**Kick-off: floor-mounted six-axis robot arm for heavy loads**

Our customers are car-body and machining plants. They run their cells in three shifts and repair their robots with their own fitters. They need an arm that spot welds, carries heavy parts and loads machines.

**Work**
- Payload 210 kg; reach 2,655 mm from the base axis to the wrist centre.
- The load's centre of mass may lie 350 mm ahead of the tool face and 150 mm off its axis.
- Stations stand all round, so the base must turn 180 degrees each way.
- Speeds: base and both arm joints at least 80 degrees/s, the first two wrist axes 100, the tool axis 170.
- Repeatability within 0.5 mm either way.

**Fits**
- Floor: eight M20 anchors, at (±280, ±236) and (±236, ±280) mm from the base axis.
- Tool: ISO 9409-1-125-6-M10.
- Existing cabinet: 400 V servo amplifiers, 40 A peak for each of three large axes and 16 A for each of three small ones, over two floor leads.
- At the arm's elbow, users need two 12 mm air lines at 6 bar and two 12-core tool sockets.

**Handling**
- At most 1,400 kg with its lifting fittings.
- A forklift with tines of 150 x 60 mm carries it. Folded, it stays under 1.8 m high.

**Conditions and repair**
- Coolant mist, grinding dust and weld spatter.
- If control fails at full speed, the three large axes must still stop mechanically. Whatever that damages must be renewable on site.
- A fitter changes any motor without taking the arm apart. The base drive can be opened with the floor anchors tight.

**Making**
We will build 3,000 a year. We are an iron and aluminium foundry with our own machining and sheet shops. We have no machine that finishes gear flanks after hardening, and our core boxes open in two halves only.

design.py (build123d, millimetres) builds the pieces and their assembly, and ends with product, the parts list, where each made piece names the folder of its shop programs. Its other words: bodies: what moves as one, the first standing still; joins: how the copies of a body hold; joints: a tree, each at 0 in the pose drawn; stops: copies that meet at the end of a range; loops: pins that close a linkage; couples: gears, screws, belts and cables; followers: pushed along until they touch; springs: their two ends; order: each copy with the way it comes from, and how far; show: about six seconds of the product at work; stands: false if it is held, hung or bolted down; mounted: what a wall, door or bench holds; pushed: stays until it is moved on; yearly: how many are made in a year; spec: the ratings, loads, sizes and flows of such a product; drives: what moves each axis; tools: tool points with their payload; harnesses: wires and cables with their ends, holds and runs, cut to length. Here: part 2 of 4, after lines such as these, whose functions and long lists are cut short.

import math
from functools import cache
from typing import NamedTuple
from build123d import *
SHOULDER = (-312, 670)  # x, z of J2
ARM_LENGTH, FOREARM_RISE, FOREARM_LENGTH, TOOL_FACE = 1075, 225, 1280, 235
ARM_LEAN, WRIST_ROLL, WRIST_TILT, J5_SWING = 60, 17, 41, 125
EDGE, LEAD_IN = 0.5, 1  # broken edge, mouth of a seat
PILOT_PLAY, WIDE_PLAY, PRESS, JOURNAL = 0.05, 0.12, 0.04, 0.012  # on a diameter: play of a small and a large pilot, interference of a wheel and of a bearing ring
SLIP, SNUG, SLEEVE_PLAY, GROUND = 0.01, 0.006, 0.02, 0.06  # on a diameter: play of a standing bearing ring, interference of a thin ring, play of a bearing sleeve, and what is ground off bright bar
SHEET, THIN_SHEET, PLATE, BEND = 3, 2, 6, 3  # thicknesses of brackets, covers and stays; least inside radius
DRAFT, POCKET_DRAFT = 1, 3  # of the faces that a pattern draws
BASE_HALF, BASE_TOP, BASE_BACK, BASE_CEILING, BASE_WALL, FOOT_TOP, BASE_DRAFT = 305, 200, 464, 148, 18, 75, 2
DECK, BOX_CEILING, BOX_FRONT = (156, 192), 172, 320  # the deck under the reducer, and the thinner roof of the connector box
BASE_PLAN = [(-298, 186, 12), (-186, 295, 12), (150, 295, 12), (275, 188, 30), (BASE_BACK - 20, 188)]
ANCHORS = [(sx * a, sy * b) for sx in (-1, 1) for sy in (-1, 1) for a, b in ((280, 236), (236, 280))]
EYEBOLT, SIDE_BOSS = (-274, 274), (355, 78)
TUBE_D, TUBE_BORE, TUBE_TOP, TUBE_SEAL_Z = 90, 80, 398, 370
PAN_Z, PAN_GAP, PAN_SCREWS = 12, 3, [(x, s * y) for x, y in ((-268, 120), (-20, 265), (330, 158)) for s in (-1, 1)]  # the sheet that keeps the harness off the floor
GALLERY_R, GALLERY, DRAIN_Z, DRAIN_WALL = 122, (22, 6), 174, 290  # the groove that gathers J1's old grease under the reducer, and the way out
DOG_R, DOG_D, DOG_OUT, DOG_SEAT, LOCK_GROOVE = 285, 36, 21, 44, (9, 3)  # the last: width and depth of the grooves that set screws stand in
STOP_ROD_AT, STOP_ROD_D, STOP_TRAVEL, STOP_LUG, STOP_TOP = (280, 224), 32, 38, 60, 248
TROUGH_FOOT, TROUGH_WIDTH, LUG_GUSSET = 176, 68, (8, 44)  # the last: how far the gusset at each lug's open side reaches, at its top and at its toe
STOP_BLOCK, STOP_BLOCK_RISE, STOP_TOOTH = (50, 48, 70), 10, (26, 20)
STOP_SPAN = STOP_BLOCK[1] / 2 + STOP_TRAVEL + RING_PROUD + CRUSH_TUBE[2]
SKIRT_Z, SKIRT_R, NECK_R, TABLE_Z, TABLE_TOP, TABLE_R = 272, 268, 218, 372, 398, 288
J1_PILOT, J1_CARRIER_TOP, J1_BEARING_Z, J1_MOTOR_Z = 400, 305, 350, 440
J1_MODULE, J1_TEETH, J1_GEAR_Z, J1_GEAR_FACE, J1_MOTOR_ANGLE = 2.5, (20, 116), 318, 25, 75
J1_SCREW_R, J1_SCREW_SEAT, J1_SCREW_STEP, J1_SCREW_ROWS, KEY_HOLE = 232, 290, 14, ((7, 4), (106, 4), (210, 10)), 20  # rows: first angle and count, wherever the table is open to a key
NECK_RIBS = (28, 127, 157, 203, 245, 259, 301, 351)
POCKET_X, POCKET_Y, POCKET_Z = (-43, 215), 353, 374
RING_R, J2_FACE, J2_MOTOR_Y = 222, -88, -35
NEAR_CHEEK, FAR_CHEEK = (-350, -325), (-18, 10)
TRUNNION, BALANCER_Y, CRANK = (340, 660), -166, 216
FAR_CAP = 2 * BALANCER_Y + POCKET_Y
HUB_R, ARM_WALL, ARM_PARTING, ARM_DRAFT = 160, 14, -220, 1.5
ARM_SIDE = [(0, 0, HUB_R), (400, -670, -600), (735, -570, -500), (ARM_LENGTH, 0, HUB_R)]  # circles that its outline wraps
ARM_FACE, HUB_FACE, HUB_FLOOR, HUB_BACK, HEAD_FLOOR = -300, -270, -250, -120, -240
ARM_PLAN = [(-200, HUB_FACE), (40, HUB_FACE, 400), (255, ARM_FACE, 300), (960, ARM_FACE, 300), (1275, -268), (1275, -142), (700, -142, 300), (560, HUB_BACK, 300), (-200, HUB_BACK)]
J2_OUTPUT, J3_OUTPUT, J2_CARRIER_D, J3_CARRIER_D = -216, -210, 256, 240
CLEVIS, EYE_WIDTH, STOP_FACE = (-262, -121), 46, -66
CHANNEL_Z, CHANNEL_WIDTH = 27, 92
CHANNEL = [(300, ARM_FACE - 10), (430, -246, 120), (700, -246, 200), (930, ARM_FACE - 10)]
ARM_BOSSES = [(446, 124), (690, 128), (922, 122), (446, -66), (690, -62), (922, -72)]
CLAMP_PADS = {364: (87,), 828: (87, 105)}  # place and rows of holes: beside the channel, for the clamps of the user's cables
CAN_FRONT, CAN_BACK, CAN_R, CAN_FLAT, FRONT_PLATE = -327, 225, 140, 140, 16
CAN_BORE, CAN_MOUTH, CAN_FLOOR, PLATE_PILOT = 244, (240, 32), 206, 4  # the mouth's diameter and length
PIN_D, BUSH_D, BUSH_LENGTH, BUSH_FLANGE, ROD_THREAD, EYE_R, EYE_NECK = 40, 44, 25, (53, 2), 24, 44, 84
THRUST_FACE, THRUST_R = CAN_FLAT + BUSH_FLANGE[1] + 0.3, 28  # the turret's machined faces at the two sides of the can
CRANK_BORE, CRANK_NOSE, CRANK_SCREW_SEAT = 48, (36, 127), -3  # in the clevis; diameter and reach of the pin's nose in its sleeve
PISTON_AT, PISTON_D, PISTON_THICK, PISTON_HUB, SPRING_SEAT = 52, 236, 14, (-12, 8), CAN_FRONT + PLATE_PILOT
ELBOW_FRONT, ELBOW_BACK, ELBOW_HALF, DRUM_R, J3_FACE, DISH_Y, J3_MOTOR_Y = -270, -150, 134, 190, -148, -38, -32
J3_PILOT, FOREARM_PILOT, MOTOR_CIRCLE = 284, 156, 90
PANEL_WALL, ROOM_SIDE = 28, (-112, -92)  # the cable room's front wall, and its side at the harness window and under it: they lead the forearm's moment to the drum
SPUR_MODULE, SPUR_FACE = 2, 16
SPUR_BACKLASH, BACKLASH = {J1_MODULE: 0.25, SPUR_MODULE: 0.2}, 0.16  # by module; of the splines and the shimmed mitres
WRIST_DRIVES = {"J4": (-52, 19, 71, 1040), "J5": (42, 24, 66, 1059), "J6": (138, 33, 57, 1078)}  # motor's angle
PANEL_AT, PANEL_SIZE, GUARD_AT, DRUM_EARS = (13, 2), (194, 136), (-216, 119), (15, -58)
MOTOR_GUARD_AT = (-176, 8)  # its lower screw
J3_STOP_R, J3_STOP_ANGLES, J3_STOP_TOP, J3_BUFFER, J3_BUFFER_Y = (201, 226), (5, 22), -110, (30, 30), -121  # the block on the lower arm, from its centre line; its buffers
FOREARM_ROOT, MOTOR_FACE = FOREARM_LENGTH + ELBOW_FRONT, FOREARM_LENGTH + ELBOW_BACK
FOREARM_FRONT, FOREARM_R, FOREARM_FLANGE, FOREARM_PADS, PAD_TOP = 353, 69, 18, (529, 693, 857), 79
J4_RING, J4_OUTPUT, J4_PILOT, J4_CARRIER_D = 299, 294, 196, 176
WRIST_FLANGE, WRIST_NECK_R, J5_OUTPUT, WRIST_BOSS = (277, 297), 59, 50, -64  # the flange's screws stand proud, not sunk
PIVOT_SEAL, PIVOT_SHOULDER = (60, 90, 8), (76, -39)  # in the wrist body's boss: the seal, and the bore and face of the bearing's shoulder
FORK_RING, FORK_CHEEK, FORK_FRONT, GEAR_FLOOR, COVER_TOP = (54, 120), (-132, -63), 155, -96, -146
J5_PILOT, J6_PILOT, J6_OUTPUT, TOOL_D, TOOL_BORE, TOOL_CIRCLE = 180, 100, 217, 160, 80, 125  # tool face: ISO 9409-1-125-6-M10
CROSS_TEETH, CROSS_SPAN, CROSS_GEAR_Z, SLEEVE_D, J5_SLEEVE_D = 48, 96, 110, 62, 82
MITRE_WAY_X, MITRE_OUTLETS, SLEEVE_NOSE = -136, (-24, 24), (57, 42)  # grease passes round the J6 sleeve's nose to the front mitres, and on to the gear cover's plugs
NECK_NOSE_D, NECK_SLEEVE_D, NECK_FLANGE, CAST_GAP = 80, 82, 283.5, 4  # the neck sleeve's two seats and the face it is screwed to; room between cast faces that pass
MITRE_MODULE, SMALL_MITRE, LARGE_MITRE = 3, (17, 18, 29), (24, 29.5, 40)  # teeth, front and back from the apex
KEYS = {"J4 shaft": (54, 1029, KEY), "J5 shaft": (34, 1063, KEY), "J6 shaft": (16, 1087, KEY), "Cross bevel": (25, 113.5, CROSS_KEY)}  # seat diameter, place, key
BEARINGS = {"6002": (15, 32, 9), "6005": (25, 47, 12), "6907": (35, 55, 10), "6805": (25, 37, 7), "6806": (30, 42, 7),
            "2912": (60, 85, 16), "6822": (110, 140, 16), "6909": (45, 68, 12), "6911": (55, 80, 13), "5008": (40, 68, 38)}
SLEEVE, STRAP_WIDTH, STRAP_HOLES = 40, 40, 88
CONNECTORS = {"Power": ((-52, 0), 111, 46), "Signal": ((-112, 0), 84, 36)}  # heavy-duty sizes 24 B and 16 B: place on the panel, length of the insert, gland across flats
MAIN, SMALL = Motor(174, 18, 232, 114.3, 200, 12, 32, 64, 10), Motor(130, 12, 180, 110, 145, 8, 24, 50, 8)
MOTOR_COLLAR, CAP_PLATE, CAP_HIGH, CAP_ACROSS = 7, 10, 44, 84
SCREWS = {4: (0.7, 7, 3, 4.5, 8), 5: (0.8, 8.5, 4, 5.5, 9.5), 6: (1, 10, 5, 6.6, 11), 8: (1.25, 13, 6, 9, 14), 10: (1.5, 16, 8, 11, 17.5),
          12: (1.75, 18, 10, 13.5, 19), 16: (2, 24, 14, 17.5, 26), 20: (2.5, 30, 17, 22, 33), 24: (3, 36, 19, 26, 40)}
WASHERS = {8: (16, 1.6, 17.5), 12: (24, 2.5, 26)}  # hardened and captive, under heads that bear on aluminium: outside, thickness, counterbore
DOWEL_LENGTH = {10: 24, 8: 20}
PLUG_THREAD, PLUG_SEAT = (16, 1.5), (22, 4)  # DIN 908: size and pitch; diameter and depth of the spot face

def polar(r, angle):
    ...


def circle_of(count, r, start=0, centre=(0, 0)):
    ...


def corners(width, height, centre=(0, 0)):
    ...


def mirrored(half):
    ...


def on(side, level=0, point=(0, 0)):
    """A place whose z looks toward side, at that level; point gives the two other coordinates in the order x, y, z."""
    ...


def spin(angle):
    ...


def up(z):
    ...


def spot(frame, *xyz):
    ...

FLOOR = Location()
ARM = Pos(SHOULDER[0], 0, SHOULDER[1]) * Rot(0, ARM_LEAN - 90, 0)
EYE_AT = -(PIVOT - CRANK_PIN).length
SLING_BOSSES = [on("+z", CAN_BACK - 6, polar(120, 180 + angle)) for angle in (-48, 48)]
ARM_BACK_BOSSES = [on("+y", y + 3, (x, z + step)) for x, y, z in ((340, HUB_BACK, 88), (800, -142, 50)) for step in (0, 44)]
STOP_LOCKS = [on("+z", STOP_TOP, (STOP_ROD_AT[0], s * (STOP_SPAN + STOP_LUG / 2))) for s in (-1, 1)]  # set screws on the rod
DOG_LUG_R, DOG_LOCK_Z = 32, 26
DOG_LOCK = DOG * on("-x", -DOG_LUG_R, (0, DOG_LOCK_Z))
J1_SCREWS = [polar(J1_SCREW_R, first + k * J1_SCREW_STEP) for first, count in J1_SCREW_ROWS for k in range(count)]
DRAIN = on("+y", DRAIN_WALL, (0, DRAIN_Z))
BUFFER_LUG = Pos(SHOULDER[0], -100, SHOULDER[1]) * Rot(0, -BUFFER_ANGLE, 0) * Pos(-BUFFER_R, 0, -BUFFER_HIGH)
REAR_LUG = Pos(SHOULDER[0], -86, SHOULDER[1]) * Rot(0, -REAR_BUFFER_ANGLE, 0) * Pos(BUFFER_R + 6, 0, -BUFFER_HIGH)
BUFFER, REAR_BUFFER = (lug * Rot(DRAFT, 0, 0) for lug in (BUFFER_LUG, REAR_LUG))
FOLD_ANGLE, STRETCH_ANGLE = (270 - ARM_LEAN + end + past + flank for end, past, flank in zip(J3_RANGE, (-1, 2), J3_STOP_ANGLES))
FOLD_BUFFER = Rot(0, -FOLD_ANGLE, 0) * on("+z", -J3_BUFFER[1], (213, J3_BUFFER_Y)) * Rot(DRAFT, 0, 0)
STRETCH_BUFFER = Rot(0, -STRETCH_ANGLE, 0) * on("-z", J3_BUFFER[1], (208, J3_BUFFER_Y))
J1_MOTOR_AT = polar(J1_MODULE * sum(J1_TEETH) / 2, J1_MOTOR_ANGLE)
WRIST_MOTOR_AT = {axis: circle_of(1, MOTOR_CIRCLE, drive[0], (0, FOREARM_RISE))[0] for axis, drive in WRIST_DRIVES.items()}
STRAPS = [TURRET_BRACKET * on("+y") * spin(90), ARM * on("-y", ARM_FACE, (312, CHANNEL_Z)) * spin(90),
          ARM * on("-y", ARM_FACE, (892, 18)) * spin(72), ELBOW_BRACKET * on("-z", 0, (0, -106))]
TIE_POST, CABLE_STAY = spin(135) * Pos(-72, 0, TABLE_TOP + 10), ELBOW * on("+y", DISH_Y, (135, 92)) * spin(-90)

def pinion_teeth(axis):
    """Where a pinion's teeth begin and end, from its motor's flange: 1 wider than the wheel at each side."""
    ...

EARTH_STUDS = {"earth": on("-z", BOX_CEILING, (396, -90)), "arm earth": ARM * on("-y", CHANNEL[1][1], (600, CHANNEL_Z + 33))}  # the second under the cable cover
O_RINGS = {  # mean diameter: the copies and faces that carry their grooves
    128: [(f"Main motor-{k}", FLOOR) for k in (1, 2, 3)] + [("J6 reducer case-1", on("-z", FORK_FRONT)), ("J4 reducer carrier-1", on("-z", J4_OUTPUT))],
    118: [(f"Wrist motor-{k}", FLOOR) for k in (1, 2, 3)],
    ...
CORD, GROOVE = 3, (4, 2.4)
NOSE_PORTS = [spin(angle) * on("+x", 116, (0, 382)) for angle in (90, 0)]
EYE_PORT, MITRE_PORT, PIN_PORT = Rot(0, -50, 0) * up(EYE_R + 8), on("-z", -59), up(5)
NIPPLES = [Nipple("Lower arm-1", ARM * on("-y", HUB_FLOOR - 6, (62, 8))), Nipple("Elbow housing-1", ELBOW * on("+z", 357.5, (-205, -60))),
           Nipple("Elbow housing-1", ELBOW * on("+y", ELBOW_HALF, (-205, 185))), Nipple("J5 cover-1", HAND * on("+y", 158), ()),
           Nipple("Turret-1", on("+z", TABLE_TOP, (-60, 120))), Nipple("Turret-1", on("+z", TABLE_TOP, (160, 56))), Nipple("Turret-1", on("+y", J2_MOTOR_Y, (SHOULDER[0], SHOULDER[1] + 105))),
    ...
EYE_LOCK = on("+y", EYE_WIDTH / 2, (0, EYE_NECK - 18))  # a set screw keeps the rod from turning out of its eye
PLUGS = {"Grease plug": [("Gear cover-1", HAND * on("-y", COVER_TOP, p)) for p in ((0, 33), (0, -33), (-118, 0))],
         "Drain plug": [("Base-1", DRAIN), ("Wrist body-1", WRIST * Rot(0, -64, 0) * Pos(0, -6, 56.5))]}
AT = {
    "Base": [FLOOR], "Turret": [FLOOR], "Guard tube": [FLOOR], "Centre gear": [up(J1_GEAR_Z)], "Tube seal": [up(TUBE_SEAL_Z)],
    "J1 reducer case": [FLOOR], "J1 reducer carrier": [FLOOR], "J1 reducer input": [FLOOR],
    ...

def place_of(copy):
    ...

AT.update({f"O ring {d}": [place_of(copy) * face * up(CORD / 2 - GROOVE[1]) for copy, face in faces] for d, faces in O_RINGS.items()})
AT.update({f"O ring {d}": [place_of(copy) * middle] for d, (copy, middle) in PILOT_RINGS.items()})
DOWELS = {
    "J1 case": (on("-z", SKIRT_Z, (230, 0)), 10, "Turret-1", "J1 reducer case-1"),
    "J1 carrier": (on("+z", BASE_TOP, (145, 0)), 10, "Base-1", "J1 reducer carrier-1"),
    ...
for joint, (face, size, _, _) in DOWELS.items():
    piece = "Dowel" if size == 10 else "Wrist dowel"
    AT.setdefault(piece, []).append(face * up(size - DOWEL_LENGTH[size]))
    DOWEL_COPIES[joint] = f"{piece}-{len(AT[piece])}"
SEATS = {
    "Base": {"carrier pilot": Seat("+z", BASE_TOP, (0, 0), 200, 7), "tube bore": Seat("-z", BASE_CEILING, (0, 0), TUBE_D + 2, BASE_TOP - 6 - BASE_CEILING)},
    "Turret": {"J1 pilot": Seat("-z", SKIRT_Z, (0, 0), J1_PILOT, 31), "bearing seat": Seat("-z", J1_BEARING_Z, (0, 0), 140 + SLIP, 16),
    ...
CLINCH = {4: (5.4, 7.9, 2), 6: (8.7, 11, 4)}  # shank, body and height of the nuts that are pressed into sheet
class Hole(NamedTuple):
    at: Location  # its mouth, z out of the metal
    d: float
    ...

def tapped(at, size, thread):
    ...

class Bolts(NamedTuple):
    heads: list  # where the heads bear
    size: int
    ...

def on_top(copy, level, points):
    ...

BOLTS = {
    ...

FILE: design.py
    **{copy: Bolts(on_top(copy, SHEET + 4, points), 4, 10, {copy: 4}, into, clinched=True) for copy, points, into in (
        *[(f"{kind} socket-1", corners(32, length + 19), "Base panel-1") for kind, (_, length, _) in CONNECTORS.items()], ("Battery box-1", corners(92, 92), "Base panel-1"),
        ("Tool socket-1", circle_of(2, 36), "Tool panel-1"), ("Tool socket-2", circle_of(2, 36), "Tool panel-1"))},
}
BOLT_COPIES, CLINCH_NUTS = {}, []
for joint, bolts in BOLTS.items():
    before = AT.setdefault(bolts.piece, [])
    BOLT_COPIES[joint] = [f"{bolts.piece}-{len(before) + k + 1}" for k in range(len(bolts.heads))]
    before += bolts.heads
    for head in bolts.heads * bolts.clinched:
        nuts = AT.setdefault(f"Clinch nut M{bolts.size}", [])
        nuts.append(head * on("-z", -sum(bolts.through.values()) - SHEET))
        CLINCH_NUTS.append((f"Clinch nut M{bolts.size}-{len(nuts)}", bolts.into))

# Holes through which the castings are screwed to the mill's fixture plate
FIXTURE_HOLES = {
    "Base": [Hole(on("+z", DECK[1], p), 8.5, DECK[1] - DECK[0]) for p in circle_of(4, 220, 45)],
    "Turret": [Hole(on("+z", TABLE_TOP, p), 8.5, 26) for p in mirrored([(-60, 280), (200, 250)])] + [Hole(on("+y", FAR_CHEEK[1], p), 8.5, FAR_CHEEK[1] - FAR_CHEEK[0]) for p in ((0, 745), (215, 740), (-10, 620))]
              + [Hole(on("+y", -42, (-300, 422)), 8.5, 42)],
    "Lower arm": [Hole(on("-y", -150, (200, 195)), 8.5, 84)],
    "Piston": [Hole(on("+z", PISTON_THICK, p), 8.5, PISTON_THICK - PISTON_HUB[0]) for p in circle_of(3, 40, 30)],  # it breathes through them too
    "Elbow housing": [Hole(on("-x", -229, circle_of(1, SMALL.circle / 2, a, WRIST_MOTOR_AT[axis])[0]), 6.8, 79) for axis, a in (("J5", 45), ("J6", 135))]
                     + [Hole(on("-x", ELBOW_FRONT, p), 8.5, PANEL_WALL + 1) for p in ((104, -30), (14, 61))] + [Hole(on("+y", 0, polar(DRUM_R + 11, a)), 8.5, 60) for a in DRUM_EARS],
    "Wrist fork": [Hole(on("+y", FORK_RING[1], polar(101, a)), 6.8, FORK_RING[1] - FORK_RING[0]) for a in (30, 90, 270, 330)],
    "Wrist body": [Hole(on("-y", 24, polar(91, a)), 8, 26, 23) for a in (80, 140, 260)],
}
# Holes that take no screw of BOLTS: anchors, pins, set screws, and threads for the user's equipment.
OTHER_HOLES = {
    "Base": [Hole(on("+z", FOOT_TOP, p), 24, FOOT_TOP) for p in ANCHORS] + [tapped(on("+z", FOOT_TOP, EYEBOLT), 16, 31), tapped(EARTH_STUDS["earth"], 6, 12)]
            + [Hole(DRAIN, 14, DRAIN_WALL - GALLERY_R, blind=True), Hole(on("+z", BASE_TOP - GALLERY[1], (0, GALLERY_R)), 12, BASE_TOP - GALLERY[1] - DRAIN_Z, blind=True)]
            + [Hole(on(side, s * (STOP_SPAN + STOP_LUG + 1), STOP_ROD_AT), STOP_ROD_D, STOP_LUG + 1) for side, s in (("-y", -1), ("+y", 1))] + [tapped(lock, 8, 12) for lock in STOP_LOCKS]
            + [tapped(on(side, s * y, p), size, 12) for side, s in (("-y", -1), ("+y", 1)) for y, p, size in ((300, (-137, 150), 12), (192, (440, 138), 10), (193, (440, 79), 10))],
    "Turret": [tapped(on("-y", NEAR_CHEEK[0] - 3, p), 12, 14) for p in ((118, 519), (166, 519), (5, 481), (5, 442))]
              + [tapped(on("+y", FAR_CHEEK[1], (306, 745)), 12, 16), tapped(BUFFER, 10, 20), tapped(REAR_BUFFER, 10, 20), tapped(DOG_LOCK, 8, 18)]
              + [Hole(on("+z", TABLE_TOP, p), KEY_HOLE, 45) for p in J1_SCREWS],
    "Lower arm": [Hole(on("-y", CLEVIS[0], (0, -CRANK)), CRANK_BORE, CLEVIS[1] - CLEVIS[0]), tapped(ARM.inverse() * EARTH_STUDS["arm earth"], 6, 12)]
                 + [tapped(on("-y", ARM_FACE - 4, p), 10, 11) for p in ARM_BOSSES] + [tapped(on("-y", HUB_FLOOR - 19, polar(143, a)), 10, 14) for a in (98, 190)]
                 + [tapped(face, 8, 10) for face in ARM_BACK_BOSSES] + [tapped(on("-y", ARM_FACE - 3, p), 6, 10) for x, rows in CLAMP_PADS.items() for z in rows for p in circle_of(2, 14, 0, (x, z))],
    "Rod eye": [tapped(up(EYE_NECK), ROD_THREAD, 35), tapped(EYE_LOCK, 8, 17)],
    "Balancer can": [tapped(on("+z", CAN_BACK, p), 12, 25) for p in circle_of(4, 63)]  # under the cover, for the jacking screws that push the piston
                    + [tapped(face, 12, 16) for face in SLING_BOSSES],
    "Trunnion pin": [Hole(PIN_PORT * up(7), 19, 7), Hole(PIN_PORT, 6.8, 63, blind=True), Hole(on("+y", PIN_D / 2, (0, -55)), 4, PIN_D / 2)],  # the nipple's recess, and the way to the bush
    "Crank pin": [Hole(on("+z", 12, p), 8, 18, 15) for p in circle_of(2, 31)],  # for jacking screws
    "Cross bevel": [Hole(up(CROSS_GEAR_Z + SPUR_FACE - 1), 8.4, 3.5, blind=True)],  # passes the screw's plain shank
    "Cross gear": [Hole(on("+z", SPUR_FACE, p), 8, SPUR_FACE + 6, SPUR_FACE + 3) for p in circle_of(2, 32, 90)],  # for a puller
    "Wrist fork": [Hole(on("-y", GEAR_FLOOR, (MITRE_WAY_X, z)), 6.8, 82) for z in MITRE_OUTLETS],
    "J1 reducer carrier": [Hole(on("+z", J1_CARRIER_TOP, p), 16, J1_CARRIER_TOP - BASE_TOP) for p in circle_of(3, GALLERY_R, 30)],  # the grease's ways past its three cranks
    "Elbow bracket": [Hole(on("+z", SHEET, p), 5.5, SHEET) for p in ((28, -38), (-14, -20))],
    "Tool panel": [Hole(on("+z", SHEET, (x, -53)), 4.5, SHEET) for x in (-72, -44, -16)],
    "Stop block": [Hole(on("+y", STOP_BLOCK[1] / 2), STOP_ROD_D + 0.5, STOP_BLOCK[1])],
    "Elbow housing": [tapped(on("+y", ELBOW_HALF + 3, p), 10, 12) for p in corners(56, 100, (-228, 8))] + [tapped(on("+y", ELBOW_HALF, (MOTOR_GUARD_AT[0], -42)), 6, 10)]
                     + [tapped(on("-y", -ELBOW_HALF - 4, polar(DRUM_R + 12, a)), 6, 10) for a in (118, 133)]
                     + [tapped(FOLD_BUFFER, 8, 14), tapped(STRETCH_BUFFER, 8, 14)],
    "Forearm": [tapped(on("-x", -PAD_TOP, (y, z)), 8, 12) for z in FOREARM_PADS for y in (-14, 14)],
    "Wrist body": [tapped(on("-x", WRIST_FLANGE[0], polar(92, a)), 6, 10) for a in (0, 38, 142, 180)],
    "Tool flange": [Hole(on("+z", TOOL_FACE - J6_OUTPUT, p), 10, TOOL_FACE - J6_OUTPUT + 6, TOOL_FACE - J6_OUTPUT + 3) for p in circle_of(6, TOOL_CIRCLE / 2, 30)]
                   + [Hole(on("+z", TOOL_FACE - J6_OUTPUT, p), 10, TOOL_FACE - J6_OUTPUT, reamed=True) for p in circle_of(2, TOOL_CIRCLE / 2)],
    "J6 reducer carrier": [Hole(Pos(-TOOL_CIRCLE / 2, 0, J6_OUTPUT), 10, 12)],
}


@cache
def holes_of(piece):
    """All drilled and tapped holes of a piece, in its own coordinates."""
    found = OTHER_HOLES.get(piece, []) + FIXTURE_HOLES.get(piece, [])
    mine = lambda copy: copy.rpartition("-")[0] == piece
    for b in BOLTS.values():
        pitch, _, _, clearance, counterbore = SCREWS[b.size]
        counterbore = WASHERS[b.size][2] if b.washer else counterbore
        for head in b.heads:
            grip = 0
            for copy, thick in b.through.items():
                if mine(copy):
                    mouth = place_of(copy).inverse() * head * up(-grip)
                    sunk = 0 if grip else b.sunk
                    found += [Hole(mouth * up(sunk), clearance, thick + sunk)] + [Hole(mouth * up(sunk), counterbore, sunk)] * bool(sunk)
                grip += thick
            if mine(b.into):
                mouth = place_of(b.into).inverse() * head * up(-grip)
                found.append(Hole(mouth, CLINCH[b.size][0], SHEET) if b.clinched else tapped(mouth, b.size, math.ceil(b.reach - grip + 1.6 * pitch)))
    for copy, place, behind in NIPPLES:
        if mine(copy):
            mouth = place_of(copy).inverse() * place
            found += [tapped(mouth, 8, 9)] + ([Hole(mouth, *behind)] if behind else [])
    for plug, ports in PLUGS.items():
        for mouth in (place_of(copy).inverse() * place for copy, place in ports if mine(copy)):
            found += [Hole(mouth, PLUG_THREAD[0], 20, 17, fine=PLUG_THREAD[1])] + [Hole(mouth, *PLUG_SEAT)] * (plug == "Grease plug")
    for face, size, tight, loose in DOWELS.values():
        if mine(tight):
            found.append(Hole(place_of(tight).inverse() * face, size, DOWEL_LENGTH[size] - size + 1, reamed=True, blind=True))
        if mine(loose):
            found.append(Hole(place_of(loose).inverse() * face * on("-z"), size + SLEEVE_PLAY, size + 1, reamed=True, blind=True))
    return list({(*spot(h.at, 0, 0, 0), h.d): h for h in sorted(found, key=lambda h: h.depth)}.values())


# ---- Sketches
CUT, KEEP = Mode.SUBTRACT, Mode.INTERSECT


def closed(runs):
    """A face inside runs of one point (a corner) or three (an arc), joined by straight lines."""
    runs, edges = [[Vector(*p) for p in run] for run in runs], []
    for run, following in zip(runs, runs[1:] + runs[:1]):
        if len(run) == 3:
            edges.append(Edge.make_three_point_arc(*run))
        if (run[-1] - following[0]).length > 1e-6:
            edges.append(Edge.make_line(run[-1], following[0]))
    face = Face(Wire(edges))
    return face if face.normal_at().Z > 0 else closed([[tuple(p) for p in run[::-1]] for run in runs[::-1]])


def outline(points):
    """A polygon of (u, v) corners; a third number rounds that corner."""
    runs = []
    for before, (u, v, *radius), after in zip(points[-1:] + points[:-1], points, points[1:] + points[:1]):
        corner = Vector(u, v)
        if not radius:
            runs.append([corner])
            continue
        a, b = (Vector(*before[:2]) - corner).normalized(), (Vector(*after[:2]) - corner).normalized()
        half = math.acos(a.dot(b)) / 2
        leg, rise = radius[0] / math.tan(half), radius[0] / math.sin(half) - radius[0]
        runs.append([corner + a * leg, corner + (a + b).normalized() * rise, corner + b * leg])
    return closed(runs)


def wrap(circles, grow=0):
    """The outline of a belt laid anticlockwise round circles (u, v, r); it passes those of negative r on their other side."""
    circles = [(u, v, r + grow) for u, v, r in circles]
    leaving = [math.degrees(math.atan2(b[1] - a[1], b[0] - a[0]) - math.acos((a[2] - b[2]) / math.dist(a[:2], b[:2]))) for a, b in zip(circles, circles[1:] + circles[:1])]
    runs = []
    for (u, v, r), start, end in zip(circles, leaving[-1:] + leaving[:-1], leaving):
        sweep = (end - start) % 360 - 360 * (r < 0)
        runs.append([circle_of(1, r, start + sweep * k / 2, (u, v))[0] for k in range(3)])
    return closed(runs)


def oblong(width, height, radius=0, centre=(0, 0)):
    return outline([(*p, radius) if radius else p for p in corners(width, height, centre)])


def disc(r, centre=(0, 0)):
    return Pos(*centre) * Face(Wire.make_circle(r))


def arc_slot(inner, outer, start, end):
    return closed([[polar(r, a) for a in (first, (start + end) / 2, last)] for r, first, last in ((outer, start, end), (inner, end, start))])


def octagon(across, radius=3):
    return outline([(*p, radius) for p in circle_of(8, across / 2 / math.cos(math.pi / 8), 22.5)])


def broken(profile):
    """A turned profile of (r, z) with its square outer corners chamfered."""
    turning = math.copysign(1, sum(a[0] * b[1] - b[0] * a[1] for a, b in zip(profile, profile[1:] + profile[:1])))
    out = []
    for before, corner, after in zip(profile[-1:] + profile[:-1], profile, profile[1:] + profile[:1]):
        p = Vector(*corner[:2])
        a, b = Vector(*before[:2]) - p, Vector(*after[:2]) - p
        if len(corner) == 2 and p.X > 0 and abs(a.dot(b)) < 1e-6 and abs(a.X * a.Y) < 1e-6 and b.cross(a).Z * turning > 0 and min(a.length, b.length) > 1.4:
            out += [tuple(p + side.normalized() * EDGE)[:2] for side in (a, b)]
        else:
            out.append(corner)
    return out


def stepped(start, outside, inside=()):
    """The profile of a shaft or sleeve from z = start: (diameter, up to z) for each step outside, and likewise inside."""
    def side(steps):
        return [p for (d, end), begin in zip(steps, [start] + [z for _, z in steps]) for p in ((d / 2, begin), (d / 2, end))]
    return side(outside) + side(inside or [(0, outside[-1][1])])[::-1]


def thinning(module):
    return SPUR_BACKLASH.get(module, BACKLASH) / 2


def half_tooth(module, teeth, r):
    """Half the angle that a 20 degree involute tooth takes up at radius r."""
    involute = lambda a: math.tan(a) - a
    base = module * teeth / 2 * math.cos(math.radians(20))
    return math.degrees((math.pi / 2 - thinning(module) / module) / teeth + involute(math.radians(20)) - involute(math.acos(min(base / r, 1))))


def flank(module, teeth, past=0):
    """(radius, half tooth angle) at the root, and at three points of the involute up to the tip."""
    pitch = module * teeth / 2
    root, tip = pitch - 1.25 * module, pitch + module + past
    start = max(pitch * math.cos(math.radians(20)), root + 0.2 * module)
    return [(r, half_tooth(module, teeth, r)) for r in (root, start, (start + tip) / 2 - 0.1 * module, tip)]


def spline_hole(module, teeth):
    """Corners of the broached hole that slides on a splined end."""
    pitch, lean = module * teeth / 2, math.tan(math.radians(20 - 90 / teeth))
    u, v = polar(pitch, 90 / teeth)
    side = [(u + rise, v + 0.02 - rise * lean) for rise in (-0.7 * module, module + 0.2)]
    tooth = [(x, -y) for x, y in side] + side[::-1]
    return [tuple(Vector(*p).rotate(Axis.Z, k * 360 / teeth))[:2] for k in range(teeth) for p in tooth]


def mitre_head(mitre):
    """The cones of a mitre gear's blank, from its front face to its back; the apex is at z = 0."""
    teeth, front, back = mitre
    pitch, tip = MITRE_MODULE * teeth / 2, MITRE_MODULE / math.sqrt(2)
    return [(front * (pitch + tip) / (pitch - tip), front), (pitch + tip, pitch - tip), (2 * pitch - back, back)]


# ---- Features: each works on the open BuildPart
def plane(axis, level):
    return {"x": Plane.YZ.offset(level), "y": Plane.XZ.offset(-level), "z": Plane.XY.offset(level)}[axis]


def slab(axis, sketch, start, end, mode=Mode.ADD, draft=0):
    """Extrudes a sketch, drawn in the two other coordinates, along an axis."""
    extrude(plane(axis, start) * sketch, amount=abs(end - start), dir=tuple(math.copysign(k == axis, end - start) for k in "xyz"), taper=draft, mode=mode)


def drafted(axis, sketch, level, root, tip, mode=Mode.ADD):
    """A slab that has the sketch's size at a level, and narrows from its root to its tip."""
    way = plane(axis, 0).z_dir * (-1 if axis == "y" else 1) * math.copysign(1, tip - root)
    prism = Solid.extrude((plane(axis, root) * sketch).face(), way * abs(tip - root))
    sides = [f for f in prism.faces() if abs(f.normal_at().dot(way)) < 0.5]
    add(prism.draft(sides, Plane(plane(axis, level).origin, z_dir=way), DRAFT), mode=mode)


def side_view(frame, points):
    """An outline of (x, z) in a frame that is turned about y."""
    return outline([(*spot(frame, x, 0, z)[::2], *radius) for x, z, *radius in points])


def revolved(profile, at=FLOOR, mode=Mode.ADD):
    """Revolves a profile of (r, z) about the z axis of a place."""
    revolve(at * (Plane.XZ * outline(profile)), Axis(at), mode=mode)


def bore_seats(piece):
    for s in SEATS[piece].values():
        r = s.d / 2
        revolved([(0, 0), (r + s.lead_in, 0), *[(r, -s.lead_in)] * bool(s.lead_in), (r, -s.depth), (0, -s.depth)], on(s.side, s.level, s.centre), CUT)


def drill_holes(piece):
    """Threads are plain, at their major diameter, with the tap drill running on below."""
    rod = lambda h, d, depth: Solid.make_cylinder(d / 2, depth + 0.5, Plane(h.at * up(-depth)))
    holes = holes_of(piece)
    add([rod(h, h.d, h.thread or h.depth) for h in holes] + [rod(h, round(h.d - h.pitch, 1), h.depth) for h in holes if h.thread]
        + [Solid.make_cone(h.d / 2, 0, 0.3 * h.d, Plane(h.at * on("-z", -h.depth))) for h in holes if h.blind], mode=CUT)


def cut_teeth(module, teeth, start, end):
    """Spur or spline teeth; one tooth stands on +x."""
    side, runs = flank(module, teeth, 0.1 * module), []
    for k in range(teeth):
        rising, falling = ([polar(r, k * 360 / teeth + s * half) for r, half in side] for s in (-1, 1))
        runs += [rising[:1], rising[1:], falling[:0:-1], falling[:1]]
    slab("z", Face(Wire.make_circle(module * (teeth / 2 + 2)), [closed(runs).outer_wire()]), start, end, CUT)


def mitre_gap(teeth):
    """One gap of a straight mitre gear, centred on +x: the spur gap on the back cone, tapering to the apex."""
    virtual, sections = teeth * math.sqrt(2), []
    for share in (0.6, 1.05):
        side = [polar(share * r, 180 / virtual - half) for r, half in flank(MITRE_MODULE, virtual, 0.4)]
        other = [(u, -v) for u, v in side]
        back_cone = Plane(origin=(0, 0, share * MITRE_MODULE * teeth), x_dir=(1, 0, -1), z_dir=(1, 0, 1))
        sections.append((back_cone * closed([side[:1], side[1:], other[:0:-1], other[:1]])).outer_wire())
    return Solid.make_loft(sections, ruled=True)


def cut_mitre_teeth(mitre):
    gap = mitre_gap(mitre[0])
    add([spin((k + 0.5) * 360 / mitre[0]) * gap for k in range(mitre[0])], mode=CUT)


def keyway_top(bore, width):
    return bore / 2 + {5: 2.3, 8: 3.3, 10: 3.3}[width]  # DIN 6885


def cut_keyway(bore, width, start, end):
    top = keyway_top(bore, width)
    slab("z", oblong(top, width, 0, (top / 2, 0)), start, end, CUT)


def cut_key_seat(piece):
    d, z, (width, _, length, depth) = KEYS[piece]
    slab("x", oblong(width, length, width / 2, (0, z)), d / 2 - depth, d / 2 + 1, CUT)


def boss(at, r, high):
    """A drafted round pad whose face lies at a place."""
    revolved([(0, -high), (r + high / 4, -high), (r, 0), (0, 0)], at)


def cut_o_ring_groove(piece):
    for d, faces in O_RINGS.items():
        for copy, face in faces:
            if copy == f"{piece}-1":
                revolved(corners(GROOVE[0], 2 * GROOVE[1], (d / 2, 0)), face, CUT)


def folded(path, thick=SHEET):
    """The section of a bent sheet that lies to the left of a path with square corners."""
    ways = [(Vector(*b) - Vector(*a)).normalized() for a, b in zip(path, path[1:])]
    near, far = [], []
    for p, before, after in zip(path, ways[:1] + ways, ways + ways[-1:]):
        turn, both = before.cross(after).Z, before + after if before != after else before
        q = (p[0] - both.Y * thick, p[1] + both.X * thick)
        near.append((*p, max(BEND, thick) + thick * (turn > 0)) if turn else p)
        far.append((*q, max(BEND, thick) + thick * (turn < 0)) if turn else q)
    return outline(near + far[::-1])


# ---- Castings. With drilled=False each gives its shape before the holes, from which its pattern is made.
def base_room(wall):
    return offset(outline(mirrored([p[:2] for p in BASE_PLAN])), -wall, kind=Kind.INTERSECTION, mode=Mode.PRIVATE).face()


def base_ends():
    """The front block and the panel's frame."""
    with BuildPart() as ends:
        slab("y", outline([(-335, 0), (-332, 168, 8), (-290, 190), (-280, 190), (-280, 0)]), -170, 170)
        slab("z", oblong(200, 324, 0, (-300, 0)), 0, BASE_TOP, KEEP, DRAFT)
        slab("x", outline([(-194, 0), (194, 0), (190, 206, 14), (-190, 206, 14)]), BASE_BACK - 50, BASE_BACK)
        slab("y", outline([(BASE_BACK - 50, 0), (BASE_BACK - 46, 206), (BASE_BACK - 50, 206)]), -200, 200, CUT)
    return ends.part


def trough_room():
    """Between the lugs of the J1 stop, and open to the front between their gussets"""
    top, toe = (STOP_SPAN - reach for reach in LUG_GUSSET)
    with BuildPart() as room:
        slab("z", oblong(TROUGH_WIDTH, 2 * STOP_SPAN, 8, (STOP_ROD_AT[0], 0)), DECK[1], STOP_TOP)
        fillet(room.edges().group_by(Axis.Z)[0], 6)
        slab("x", outline([(-top, STOP_TOP), (-toe, DECK[1], 30), (toe, DECK[1], 30), (top, STOP_TOP)]), 200, STOP_ROD_AT[0])
    return room.part


def make_base(drilled=True):
    plan = outline(mirrored(BASE_PLAN))
    with BuildPart() as base:
        slab("z", plan, 0, DECK[1], draft=BASE_DRAFT)
        chamfer(base.edges().group_by(Axis.Z)[-1], 4)
        for x, y in corners(2 * BASE_HALF - 150, 2 * BASE_HALF - 150):  # feet
            slab("z", oblong(150, 150, 22, (x, y)), 0, FOOT_TOP, draft=BASE_DRAFT)
        slab("z", oblong(20, 2 * BASE_HALF - 150, 0, (10 - BASE_HALF, 0)), 0, FOOT_TOP, draft=BASE_DRAFT)  # the front feet run straight into the front block
        revolved([(0, BASE_TOP - 10), (196, BASE_TOP - 10), (184, BASE_TOP), (0, BASE_TOP)])  # reducer pad
        revolved([(GALLERY_R + s * (GALLERY[0] / 2 - inset), BASE_TOP - depth) for s, inset, depth in ((-1, 0, 0), (-1, 3, GALLERY[1]), (1, 3, GALLERY[1]), (1, 0, 0))], mode=CUT)
        add(base_ends())
        for s in (-1, 1):
            slab("z", oblong(104, 40, 0, (98, s * 284)), 0, 188, draft=DRAFT)
            slab("z", oblong(54, 40, 0, (-137, s * 282)), 0, 180, draft=DRAFT)
            slab("y", disc(27, SIDE_BOSS), s * 176, s * 194, draft=POCKET_DRAFT)
            slab("y", disc(15, SIDE_BOSS), s * 195, s * 188, CUT, POCKET_DRAFT)
        # trough of the J1 stop: a wall at the back ties its two lugs together, and a gusset braces each at the front
        slab("z", oblong(120, 2 * (STOP_SPAN + STOP_LUG + 2), 8, (STOP_ROD_AT[0] + 4, 0)), TROUGH_FOOT, STOP_TOP, draft=BASE_DRAFT)
        add(trough_room(), mode=CUT)
        slab("z", oblong(STOP_BLOCK[0], STOP_BLOCK[1] + 2 * STOP_TRAVEL, 0, (STOP_ROD_AT[0], 0)), DECK[1], DECK[1] + 5)  # keeps the stop block upright
        slab("z", base_room(BASE_WALL), 0, DECK[0], CUT, BASE_DRAFT)
        slab("z", outline(mirrored([(BOX_FRONT, 136), (BASE_BACK - 44, 136)])), DECK[0] - 1, BOX_CEILING, CUT, 30)
        revolved([(0, BASE_CEILING), (168, BASE_CEILING), (180, BASE_CEILING + 10), (0, BASE_CEILING + 10)])
        for point in PAN_SCREWS:
            slab("z", oblong(34, 34, 5, point), DECK[0] + 2, PAN_Z, draft=DRAFT)
        slab("x", oblong(300, 146, 16, (0, 104)), BASE_BACK, BASE_BACK - 56, CUT, DRAFT)
        bore_seats("Base")
        if drilled:
            drill_holes("Base")
    return base.part

def make_turret(drilled=True):
    with BuildPart() as turret:
        # shoulder ring, with a rim round the motor that is lowest at the front
        revolved([(45, J2_FACE), (RING_R, J2_FACE), (RING_R + 2, FAR_CHEEK[1]), (210, FAR_CHEEK[1]), (200, -56, 10), (45, -56)], on("+y", 0, SHOULDER))
        ring = disc(RING_R - 8, SHOULDER)
        drafted("y", outline([(-470, 530), (-385, 440, 80), (-280, TABLE_Z), (-85, TABLE_Z), (-85, 660)]) - ring, -42, -42, J2_FACE + 4)  # pedestal
        wall = outline([(-200, 380), (250, 380), (300, 446, 30), (292, 524, 40), (394, 628, 50), (392, 690, 40), (322, 770, 14), (20, 784, 400), (-198, 848), (-200, 800)])
        for face in FAR_CHEEK:
            drafted("y", wall - ring - oblong(140, 320, 50, (0, 400)), 0, 0, face)
        slab("y", oblong(46, 22, 4, (SHOULDER[0], SHOULDER[1] + RING_R - 2)), -30, J2_FACE + 4, draft=DRAFT)  # pad for the zero mark
        slab("z", outline([(-560, -50), (-290, -44, 200), (-130, FAR_CHEEK[1]), (-130, 20), (-560, 20)]), 370, 920, CUT)
        revolved([(45, -58), (136, -58), (136, -56), (128, -56, 6), (122, J2_MOTOR_Y), (45, J2_MOTOR_Y)], on("+y", 0, SHOULDER))  # motor pad
        slab("y", outline([(238, 390), (255, 390), (297, 446, 28), (291, 502), (277, 502), (282, 450, 14)]), FAR_CHEEK[1], 30, draft=POCKET_DRAFT)  # rib down the far cheek's edge
        cheek = outline([(-56, 380), (256, 380), (268, 497, 60), (402, 642, 50), (378, 712, 44), (298, 714, 50), (-56, 534, 12)])
        slab("y", cheek, *NEAR_CHEEK[::-1], draft=DRAFT)
        slab("z", outline([(-60, -337), (10, NEAR_CHEEK[1]), (-60, NEAR_CHEEK[1])]), 404, 600, CUT)  # leads the harness in
        for pad in (disc(47, TRUNNION), oblong(92, 54, 8, (142, 519)), oblong(32, 71, 15, (5, 461.5))):
            slab("y", pad, NEAR_CHEEK[0], -POCKET_Y, draft=10)
        for side, s, cheek_face in (("+y", -1, NEAR_CHEEK[1]), ("-y", 1, FAR_CHEEK[0])):  # thrust bosses
            high = abs(cheek_face - BALANCER_Y) - THRUST_FACE
            revolved([(0, -high), (40, -high), (THRUST_R, 0), (0, 0)], on(side, BALANCER_Y + s * THRUST_FACE, TRUNNION))
        slab("y", disc(47, TRUNNION), FAR_CHEEK[1], FAR_CAP, draft=POCKET_DRAFT)
        slab("x", outline([(-330, 380), (-330, 470), (-270, 425, 60), (-80, 425, 60), (-14, 474), (-14, 380)]), 226, 250)  # tie between the cheeks
        for x in (-235, -130):  # gussets
            slab("x", outline([(-150, 380), (-150, 402), (-80, 436), (-45, 440), (-45, 470), (-20, 470), (130, 402), (130, 380)]), x - 11, x + 11)
        drafted("y", side_view(BUFFER_LUG, [(46, 0), (-32, 0, 5), (-32, -26, 8), (52, -70)]), BUFFER.position.Y, -60, -132)  # buffer lug
        drafted("y", side_view(BUFFER_LUG, [(40, -2), (62, -2), (72, -74), (46, -62)]), BUFFER.position.Y, -60, J2_FACE + 4)
        drafted("y", side_view(REAR_LUG, [(30, 0), (-30, 0), (-30, -44, 8), (22, -36, 8)]), REAR_BUFFER.position.Y, 0, -115)  # rear buffer lug
        # skirt, neck and table
        revolved([(0, SKIRT_Z), (SKIRT_R, SKIRT_Z), (SKIRT_R, 300, 6), (NECK_R, 304, 8), (NECK_R, TABLE_Z - 12, 10), (TABLE_R, TABLE_Z, 5), (TABLE_R, TABLE_TOP - 2, 5), (0, TABLE_TOP - 2)])
        slab("z", wrap([(-DOG_R, 0, DOG_LUG_R), (-NECK_R, 0, 52)]), SKIRT_Z, SKIRT_Z + DOG_SEAT + 8)  # lug of the J1 dog
        for angle in NECK_RIBS:
            extrude(spin(angle) * (Plane.XZ * outline([(210, 298), (SKIRT_R - 5, 298), (232, 345), (250, 372), (210, 372)])), amount=9, both=True)
        shelf = mirrored([(-150, 235), (-98, 340, 6), (12, 340, 6), (45, 326, 20), (130, 326, 20), (160, 340, 6), (270, 340, 6), (270, 60)])
        slab("z", outline(shelf), TABLE_Z + 2, TABLE_TOP)
        for x in POCKET_X:
            for s in (-1, 1):
                slab("x", outline([(s * 318, 404), (s * 290, 380), (s * 318, 356)]), x - 53, x + 53)
                slab("y", oblong(106, 48, 0, (x, 380)), s * 318, s * POCKET_Y, draft=DRAFT)
        slab("z", arc_slot(TABLE_R - 20, TABLE_R - 6, 14, 52), TABLE_TOP - 4, TABLE_TOP + 12, draft=POCKET_DRAFT)  # rim round the back of the table
        slab("z", oblong(160, 62, 4, (sum(POCKET_X) / 2, 293)), 355, 405)  # clamping lug between the far pads
        slab("z", oblong(182, 182, 16, J1_MOTOR_AT), TABLE_TOP - 5, J1_MOTOR_Z, draft=DRAFT)
        slab("z", disc(68, J1_MOTOR_AT), 302, TABLE_Z + 5)
        revolved([(0, -12), (14, -12), (12, 0), (0, 0)], TIE_POST)
        # grease room of the J1 gears
        revolved([(0, SKIRT_Z), (191, SKIRT_Z), (189, 370, 12), (92, 370, 6), (88, J1_BEARING_Z), (64, J1_BEARING_Z), (64, TUBE_SEAL_Z), (49, TUBE_SEAL_Z), (49, 410), (0, 410)], mode=CUT)
        revolved([(0, 303), (35, 303), (35, 350), (50, 370), (50, J1_MOTOR_Z), (0, J1_MOTOR_Z)], Pos(*J1_MOTOR_AT), CUT)
        bore_seats("Turret")
        if drilled:
            drill_holes("Turret")
    return turret.part


def arm_room(wall):
    """The cored room between the hubs."""
    with BuildPart() as room:
        for end in (-320, -100):
            slab("y", wrap(ARM_SIDE, -wall), ARM_PARTING, end, draft=ARM_DRAFT)
        slab("z", outline([(x, y + (wall if y < ARM_PARTING else -wall), *r) for x, y, *r in ARM_PLAN]), -200, 200, KEEP)
        slab("x", oblong(400, 500, 0, (-200, 0)), 70, 950, KEEP)
        slab("y", disc(150 + wall), -330, -90, CUT)
        slab("y", disc(198 + wall, (ARM_LENGTH, 0)), J3_OUTPUT - wall, -90, CUT)
        slab("y", disc(134 + wall, (ARM_LENGTH, 0)), -330, -90, CUT)
        slab("z", outline([(CHANNEL[0][0] - 30, -330), *((x, y + wall, *r) for x, y, *r in CHANNEL), (CHANNEL[-1][0] + 30, -330)]),
             CHANNEL_Z - CHANNEL_WIDTH / 2 - wall - 8, CHANNEL_Z + CHANNEL_WIDTH / 2 + wall + 8, CUT)
    return room.part


def arm_windows():
    """They carry the core."""
    with BuildPart() as windows:
        drafted("y", arc_slot(128, 170, -6, 46), HUB_FACE, -228, ARM_FACE)
        slab("x", oblong(36, 90, 10, (-264, 10)), 915, 965)
    return windows.part


def arm_channel():
    with BuildPart() as channel:
        slab("y", oblong(ARM_LENGTH, CHANNEL_WIDTH + 2, 0, (ARM_LENGTH / 2, CHANNEL_Z)), CHANNEL[0][1], ARM_PARTING, draft=ARM_DRAFT)
        slab("z", outline(CHANNEL), -200, 200, KEEP)
    return channel.part


def make_lower_arm(drilled=True):
    head = (ARM_LENGTH, 0)
    with BuildPart() as arm:
        for end in (-320, -100):
            slab("y", wrap(ARM_SIDE, 2), ARM_PARTING, end, draft=ARM_DRAFT)
        slab("z", outline(ARM_PLAN), -200, 200, KEEP)
        face_edges = [e for f in arm.faces() if f.normal_at().Y < -0.9 for e in f.edges()]
        fillet([e for e in face_edges if sum(e.is_same(other) for other in face_edges) == 1], 9)
        back_edges = [e for f in arm.faces() if f.normal_at().Y > 0.9 for e in f.edges()]
        fillet([e for e in back_edges if sum(e.is_same(other) for other in back_edges) == 1], 6)
        for face in CLEVIS:  # crank
            slab("y", wrap([(0, -CRANK, 47), (10, -56, 113)]), ARM_PARTING, face, draft=DRAFT)
        slab("y", oblong(300, 128, 0, (0, -230)), BALANCER_Y - EYE_WIDTH / 2 - 3, BALANCER_Y + EYE_WIDTH / 2 + 3, CUT)
        drafted("y", outline([(*polar(236, 50), 4), (*polar(305, 50), 4), (290, 150), (225, 120)]), BUFFER.position.Y, -150, STOP_FACE)  # stop blocks
        drafted("y", outline([(312, 84, 5), (238, 56, 5), (*polar(246, 4), 4), (*polar(326, 4), 5)]), REAR_BUFFER.position.Y, -126, STOP_FACE - 4)
        drafted("y", Pos(*head) * arc_slot(*J3_STOP_R, *(180 + a for a in J3_STOP_ANGLES)), J3_BUFFER_Y, -150, J3_STOP_TOP)
        for point in ARM_BOSSES:
            revolved([(0, -34), (9, -34), (16, -8), (14, 4), (0, 4)], on("-y", ARM_FACE, point))
        for face in ARM_BACK_BOSSES:
            boss(face, 11, 6)
        for x, rows in CLAMP_PADS.items():
            slab("y", oblong(56, rows[-1] - rows[0] + 22, 6, (x, (rows[0] + rows[-1]) / 2)), ARM_FACE + 2, ARM_FACE - 3)
        # recesses of the two bolt rings
        revolved([(0, 2), (88, 2), (92, -4), (99, -4), (101, 0), (128, 0, 4), (150, 21), (156, 60), (0, 60)], on("-y", HUB_FLOOR), CUT)
        revolved([(0, -6), (70, -6), (76, 0), (116, 0, 6), (134, 70), (0, 70)], on("-y", HEAD_FLOOR, head), CUT)
        for point, top in ((polar(143, 98), 19), (polar(143, 190), 19), ((62, 8), 6)):
            revolved([(0, -2), (14, -2), (12, top), (0, top)], on("-y", HUB_FLOOR, point))
        revolved([(0, -8), (86, -8), (90, 0), (147, 0, 4), (150, 110), (0, 110)], on("+y", J2_OUTPUT + 6), CUT)  # cup over the J2 reducer
        revolved([(0, -9), (72, -9), (76, 0), (196, 0, 6), (200, 110), (0, 110)], on("+y", J3_OUTPUT + 7, head), CUT)  # clears the elbow's drum
        add(arm_channel(), mode=CUT)
        for strap in STRAPS[1:3]:  # pads under the straps' feet
            for s in (-1, 1):
                extrude(ARM.inverse() * strap * oblong(30, STRAP_WIDTH + 4, 4, (s * 42, 0)), amount=-22, taper=-POCKET_DRAFT)
        add(arm_room(ARM_WALL), mode=CUT)
        add(arm_windows(), mode=CUT)
        bore_seats("Lower arm")
        if drilled:
            drill_holes("Lower arm")
    return arm.part


def make_elbow_housing(drilled=True):
    line = (0, FOREARM_RISE)
    with BuildPart() as elbow:
        # gear block
        slab("x", outline([(-ELBOW_HALF, -60), (ELBOW_HALF, -60), (ELBOW_HALF, 356, 18), (0, 358.5), (-ELBOW_HALF, 356, 18)]), -231, ELBOW_BACK)
        for s in (-1, 1):
            slab("z", outline([(-231, 0), (-228, s * ELBOW_HALF), (-231, s * ELBOW_HALF)]), -60, 360, CUT)
        # drum, and the lip that sweeps from it up to the block
        for face in (-ELBOW_HALF, ELBOW_HALF):
            drafted("y", wrap([(0, 0, DRUM_R), (-268, 60, 6), (-268, -66, 6)]), face, 0, face)
        slab("x", oblong(400, 400), ELBOW_FRONT - 10, ELBOW_FRONT, CUT)
        slab("y", wrap([(0, 0, DRUM_R - 15), (-250, 50, 4), (-250, -60, 4)]) & oblong(400, 500, 0, (ELBOW_BACK + 200, 0)), DISH_Y, 140, CUT)
        slab("z", outline([(-130, 140), (-130, ELBOW_HALF), (-45, 0, 60), (200, 0), (200, 140)]), -200, 200, CUT)
        slab("y", outline([(ELBOW_BACK, 68), (200, 68), (200, 220), (ELBOW_BACK, 220)]), DISH_Y, 140, CUT)
        slab("y", disc(118), DISH_Y, J3_MOTOR_Y)
        for angle in DRUM_EARS:
            slab("y", disc(18, polar(DRUM_R + 4, angle)), 0, -60, draft=DRAFT)
        nose = [spot(STRETCH_BUFFER, x, 0, 0)[::2] for x in (-30, 10)]
        slab("y", outline([(-186, 178, 5), (-140, 112), *nose, (-123, 210, 5)]), -ELBOW_HALF - 4, -104)  # stop lug
        slab("y", spin(180) * disc(DRUM_R), -ELBOW_HALF, J3_FACE, draft=DRAFT)
        # boss of the forearm
        slab("x", outline([(-ELBOW_HALF, -60), (ELBOW_HALF, -60), *((s * ELBOW_HALF, FOREARM_RISE + ELBOW_HALF, ELBOW_HALF) for s in (1, -1))]), ELBOW_FRONT, -228)
        slab("y", oblong(84, 128, 6, (-226, 8)), ELBOW_HALF, ELBOW_HALF + 3)
        # rooms of the reducer, the gears and the cables
        revolved([(0, -115), (160, -115, 6), (159, -66, 10), (45, -66), (45, 0), (0, 0)], on("+y"), CUT)
        revolved([(0, -256), (106.5, -256, 8), (108, -172, 8), (28, -172), (26, -183), (0, -183)], on("+x", 0, line), CUT)
        for axis, centre in WRIST_MOTOR_AT.items():
            slab("x", disc(WRIST_DRIVES[axis][1] + 5, centre), ELBOW_BACK - pinion_teeth(axis)[1] - 4, ELBOW_BACK, CUT)
        add(elbow_box(), mode=CUT)
        drafted("y", spin(FOLD_ANGLE) * oblong(140, 140, 0, (200, 70 - J3_BUFFER[1])) - disc(DRUM_R + 4), J3_BUFFER_Y, -ELBOW_HALF - 1, -104, CUT)  # way of the arm's stop block
        bore_seats("Elbow housing")
        if drilled:
            drill_holes("Elbow housing")
    return elbow.part


def elbow_box(beyond=0):
    """The cable room under the gears, with its three windows."""
    front, (high, low) = ELBOW_FRONT + PANEL_WALL, ROOM_SIDE
    with BuildPart() as box:
        slab("x", outline([(low, -130), (118, -130), (118, 88, 10), (-30, 100, 30), (high, 163, 8), (high, 60), (low, 30, 20)]), front, -166)
        slab("y", outline([(-260, -58), (-160, -122), (-160, 200), (-260, 200)]), -120, 120, KEEP)
        slab("y", disc(DRUM_R - 4), -130, DISH_Y - 2, CUT)
        slab("x", disc(131, (0, FOREARM_RISE)), -260, -232, CUT)  # leaves metal round the forearm's screws
        slab("x", oblong(138, 172, 14, (49, -16)), -170, ELBOW_BACK + beyond)
        slab("x", oblong(160, 100, 12, PANEL_AT), ELBOW_FRONT - beyond, front)
        drafted("y", oblong(50, 96, 24, (GUARD_AT[0], 112)), -ELBOW_HALF, high + 6, -ELBOW_HALF - beyond)
    return box.part


FOREARM_PROFILE = [(J4_PILOT / 2, FOREARM_FRONT), (117, FOREARM_FRONT), (117, 372, 20), (106, 396, 30), (75, 432, 20), (74, 457), (FOREARM_R, 462), (FOREARM_R, 905), (75, 910),
                   (76, 962, 45), (104, FOREARM_ROOT - FOREARM_FLANGE - 3), (104, FOREARM_ROOT - FOREARM_FLANGE), (133, FOREARM_ROOT - FOREARM_FLANGE), (133, FOREARM_ROOT),
                   ((FOREARM_PILOT - WIDE_PLAY) / 2, FOREARM_ROOT), ((FOREARM_PILOT - WIDE_PLAY) / 2, 1020), ((80 + SLIP) / 2, 1020), ((80 + SLIP) / 2, 1007), (37.5, 1007), (37.5, 998), (33, 998), (33, 993),
                   (58, 982, 10), (58, 442, 8), (33, 436), (33, 430), (37.5, 430), (37.5, 421), (64, 421), (88, 388), (88, 366), (J4_PILOT / 2, 366)]


def make_forearm(drilled=True):
    with BuildPart() as forearm:
        revolved(broken(FOREARM_PROFILE))
        for z in FOREARM_PADS:
            slab("x", oblong(64, 42, 18, (0, z)), -61, -PAD_TOP, draft=8)
        for port in NOSE_PORTS:
            boss(port, 8, 12)
        if drilled:
            drill_holes("Forearm")
    return forearm.part


MITRE_DOME = [(0, 9.5), (24, 11), (34, 20), (35, 30), (35, -FORK_CHEEK[1]), (0, -FORK_CHEEK[1])]  # over the fork's front cross shaft
MITRE_ROOM = [(0, 15.5), (22.5, 15.5), (30, 22), (30, 36), (0, 36)]
NECK_ROOM = [(0, 10), (41.5, 10), (41.5, 40), (40.5, 46), (0, 46)]  # round the neck's two pinions


def make_wrist_body(drilled=True):
    with BuildPart() as body:
        revolved([(0, -54), (56, -54, 50), (56, 60), (WRIST_NECK_R, 130), (WRIST_NECK_R, 250, 30), (68, WRIST_FLANGE[0] - 7), (68, WRIST_FLANGE[0]), (101, WRIST_FLANGE[0], 2), (101, WRIST_FLANGE[1]), (0, WRIST_FLANGE[1])], on("+x"))
        revolved([(0, WRIST_BOSS), (51, WRIST_BOSS), (56.5, -44, 6), (56.5, 12, 12), (76, 23, 12), (104, 28, 7), (104, 44), (83, 44), (82, J5_OUTPUT), (0, J5_OUTPUT)], on("+y"))
        revolved([(0, J5_OUTPUT), (120, J5_OUTPUT), (150, 62), (0, 62)], on("+y"), CUT)  # clears the fork's ring
        for s in (-1, 1):  # clears the fork's dome at the ends of J5
            revolved([(r and r + CAST_GAP, z - CAST_GAP / 2) for r, z in MITRE_DOME], on("-y", 0, polar(CROSS_SPAN, s * (180 - J5_SWING))), CUT)
        boss(MITRE_PORT, 7, 6)
        # rooms of the mitre gears
        revolved(NECK_ROOM[:-1] + [(39, 46), (39, 92), (43, 92), (43, 240), (0, 240)], on("+x"), CUT)
        revolved([(0, -47), (PIVOT_SHOULDER[0] / 2, -47), (PIVOT_SHOULDER[0] / 2, -35), (43.5, -28), (43.5, 25), (0, 25)], on("+y"), CUT)
        bore_seats("Wrist body")
        if drilled:
            drill_holes("Wrist body")
    return body.part


GEAR_CASE = mirrored([(63, 62, 46), (-52, 67, 200), (-FORK_FRONT - 3, 56, 16)]) + [(64.5, 0)]
GEAR_ROOM = [(0, 0, 52.5), (-CROSS_SPAN / 2, 76, -30), (-CROSS_SPAN, 0, 52.5), (-CROSS_SPAN / 2, -76, -30)]


def mitre_box():
    """Round the front mitre gears."""
    with BuildPart() as box:
        for s in (-1, 1):
            slab("z", outline([(-140, -70), (-100, -70), (-100, 23 - CAST_GAP), (-140, 23 - CAST_GAP)]), 0, s * 50, draft=DRAFT)
        slab("y", outline(mirrored([(-130, 46), (-96, 29)])), -80, 30, KEEP)
    return box.part


def fork_webs():
    """From the ring and from the cheek to the front."""
    with BuildPart() as webs:
        slab("y", wrap([(0, 0, 111), (-132, 62, 8), (-132, -62, 8)]), FORK_RING[0], 90)
        slab("y", wrap([(0, 0, 60), (-134, 84, 8), (-136, 0, 8), (-134, -84, 8)]), FORK_CHEEK[1] - 17, FORK_CHEEK[1])
        for s in (-1, 1):
            for near, far in ((90, 200), (FORK_CHEEK[1], FORK_RING[0]), (FORK_CHEEK[1] - 17, -200)):
                drafted("z", outline([(-200, near), (200, near), (200, far), (-200, far)]), 0, s * 120, 0, CUT)
    return webs.part


def make_wrist_fork(drilled=True):
    with BuildPart() as fork:
        slab("x", octagon(218, 10), -FORK_FRONT, -127)
        for s in (-1, 1):
            drafted("z", oblong(100, 240, 0, (-77, 0)), 0, s * 120, 0, CUT)
        add(fork_webs())
        slab("y", disc(112), *FORK_RING)
        slab("y", outline(GEAR_CASE) & oblong(400, 200, 0, (200 - FORK_FRONT, 0)), *FORK_CHEEK)
        for s in (-1, 1):  # throat
            drafted("z", outline([(-127, FORK_CHEEK[1]), (200, FORK_CHEEK[1]), (200, FORK_RING[0]), (-127, FORK_RING[0])]), 0, s * 120, 0, CUT)
        revolved(MITRE_DOME[:-2] + [(35, 70), (0, 70)], on("-y", 0, (-CROSS_SPAN, 0)))
        add(mitre_box())
        revolved([(0, 107), (36, 109, 3), (42, 130), (0, 130)], on("-x"))
        for s in (-1, 1):  # hollows that take the neck at the ends of J5
            revolved(stepped(120, [(2 * (WRIST_NECK_R + CAST_GAP), 220)]), Rot(0, s * J5_SWING, 0) * on("+x"), CUT)
        drafted("y", wrap(GEAR_ROOM), GEAR_FLOOR, FORK_CHEEK[0], GEAR_FLOOR, CUT)
        revolved(MITRE_ROOM, on("-y", 0, (-CROSS_SPAN, 0)), CUT)
        bore_seats("Wrist fork")
        if drilled:
            drill_holes("Wrist fork")
    return fork.part


def make_gear_cover(drilled=True):
    with BuildPart() as cover:
        slab("z", outline(GEAR_CASE), 0, FORK_CHEEK[0] - COVER_TOP, draft=3)
        fillet(cover.edges().group_by(Axis.Z)[-1], 2)
        for x in (0, -CROSS_SPAN):  # room for the shaft screws
            revolved([(0, 0), (10, 0), (9, 7), (0, 7)], Pos(x, 0), CUT)
        if drilled:
            drill_holes("Gear cover")
    return cover.part


CAN_PROFILE = [(CAN_MOUTH[0] / 2, CAN_FRONT), (CAN_R, CAN_FRONT), (CAN_R - 4, -60), (CAN_R + 2, CAN_BACK - 8, 32), (78, CAN_BACK - 3), (76, CAN_BACK), (50, CAN_BACK), (50, CAN_FLOOR + 1),
               (CAN_BORE / 2, CAN_FLOOR - 1, 12), (CAN_BORE / 2, CAN_FRONT + CAN_MOUTH[1] + 8), (CAN_MOUTH[0] / 2, CAN_FRONT + CAN_MOUTH[1])]


def make_balancer_can(drilled=True):
    with BuildPart() as can:
        revolved(broken(CAN_PROFILE))
        for side in ("-y", "+y"):
            revolved([(0, 124), (50, 124), (38, CAN_FLAT), (0, CAN_FLAT)], on(side))
        for face in SLING_BOSSES:
            boss(face, 11, 13)
        for s in (-1, 1):  # feet
            boss(on("+x", 132, (s * 60, 41)), 9, 17)
        bore_seats("Balancer can")
        if drilled:
            drill_holes("Balancer can")
    return can.part


EYE_PLAN = [(0, 0, EYE_R), (19, EYE_NECK + 1, 3), (-19, EYE_NECK + 1, 3)]


def make_rod_eye(drilled=True):
    with BuildPart() as eye:
        for face in (-EYE_WIDTH / 2, EYE_WIDTH / 2):
            drafted("y", wrap(EYE_PLAN), face, 0, face)
        slab("z", disc(EYE_R), EYE_NECK, EYE_NECK + 10, CUT)  # the rod's shoulder
        slab("y", oblong(2 * EYE_R + 4, 2 * EYE_R + 4), SEATS["Rod eye"]["bearing seat"].level, EYE_WIDTH, CUT)  # passes the crank sleeve
        revolved([(0, -12), (11, -12), (8, -0.8), (0, 0)], EYE_PORT)  # the nipple's boss, crowned for draft
        bore_seats("Rod eye")
        if drilled:
            drill_holes("Rod eye")
    return eye.part


ROD_SHOULDER = EYE_AT + EYE_NECK - PISTON_AT - PISTON_HUB[0]
EYE_RING = [CLEVIS[0] - BALANCER_Y + s * BEARINGS["5008"][2] / 2 for s in (-1, 1)]  # the faces of the eye bearing, along the crank pin
RUNNING, DRILL_POINT = PIN_D - GROUND, 0.9


def pinion_profile(axis):
    near, far = pinion_teeth(axis)
    if axis == "J1":
        outside = stepped(MOTOR_COLLAR, [(54, 78), (42, near), (J1_MODULE * (J1_TEETH[0] + 2), far)])[:-2]
        return outside + [(4.5, far), (4.5, 70.1), (12.5, 67.2), (12.5, 66), (MAIN.shaft / 2, 66), (MAIN.shaft / 2, MOTOR_COLLAR)]
    tip = SPUR_MODULE * (WRIST_DRIVES[axis][1] + 2)
    if axis == "J4":
        outside = stepped(MOTOR_COLLAR, [(39, 59), (32, near), (tip, far)])[:-2]
        return outside + [(4.5, far), (4.5, 55), (10, 53), (10, 52), (SMALL.shaft / 2, 52), (SMALL.shaft / 2, MOTOR_COLLAR)]
    return stepped(MOTOR_COLLAR, [(39, near), (tip, far)], [(SMALL.shaft, far)])


def wheel_d(axis):
    return SPUR_MODULE * (WRIST_DRIVES[axis][2] + 2)
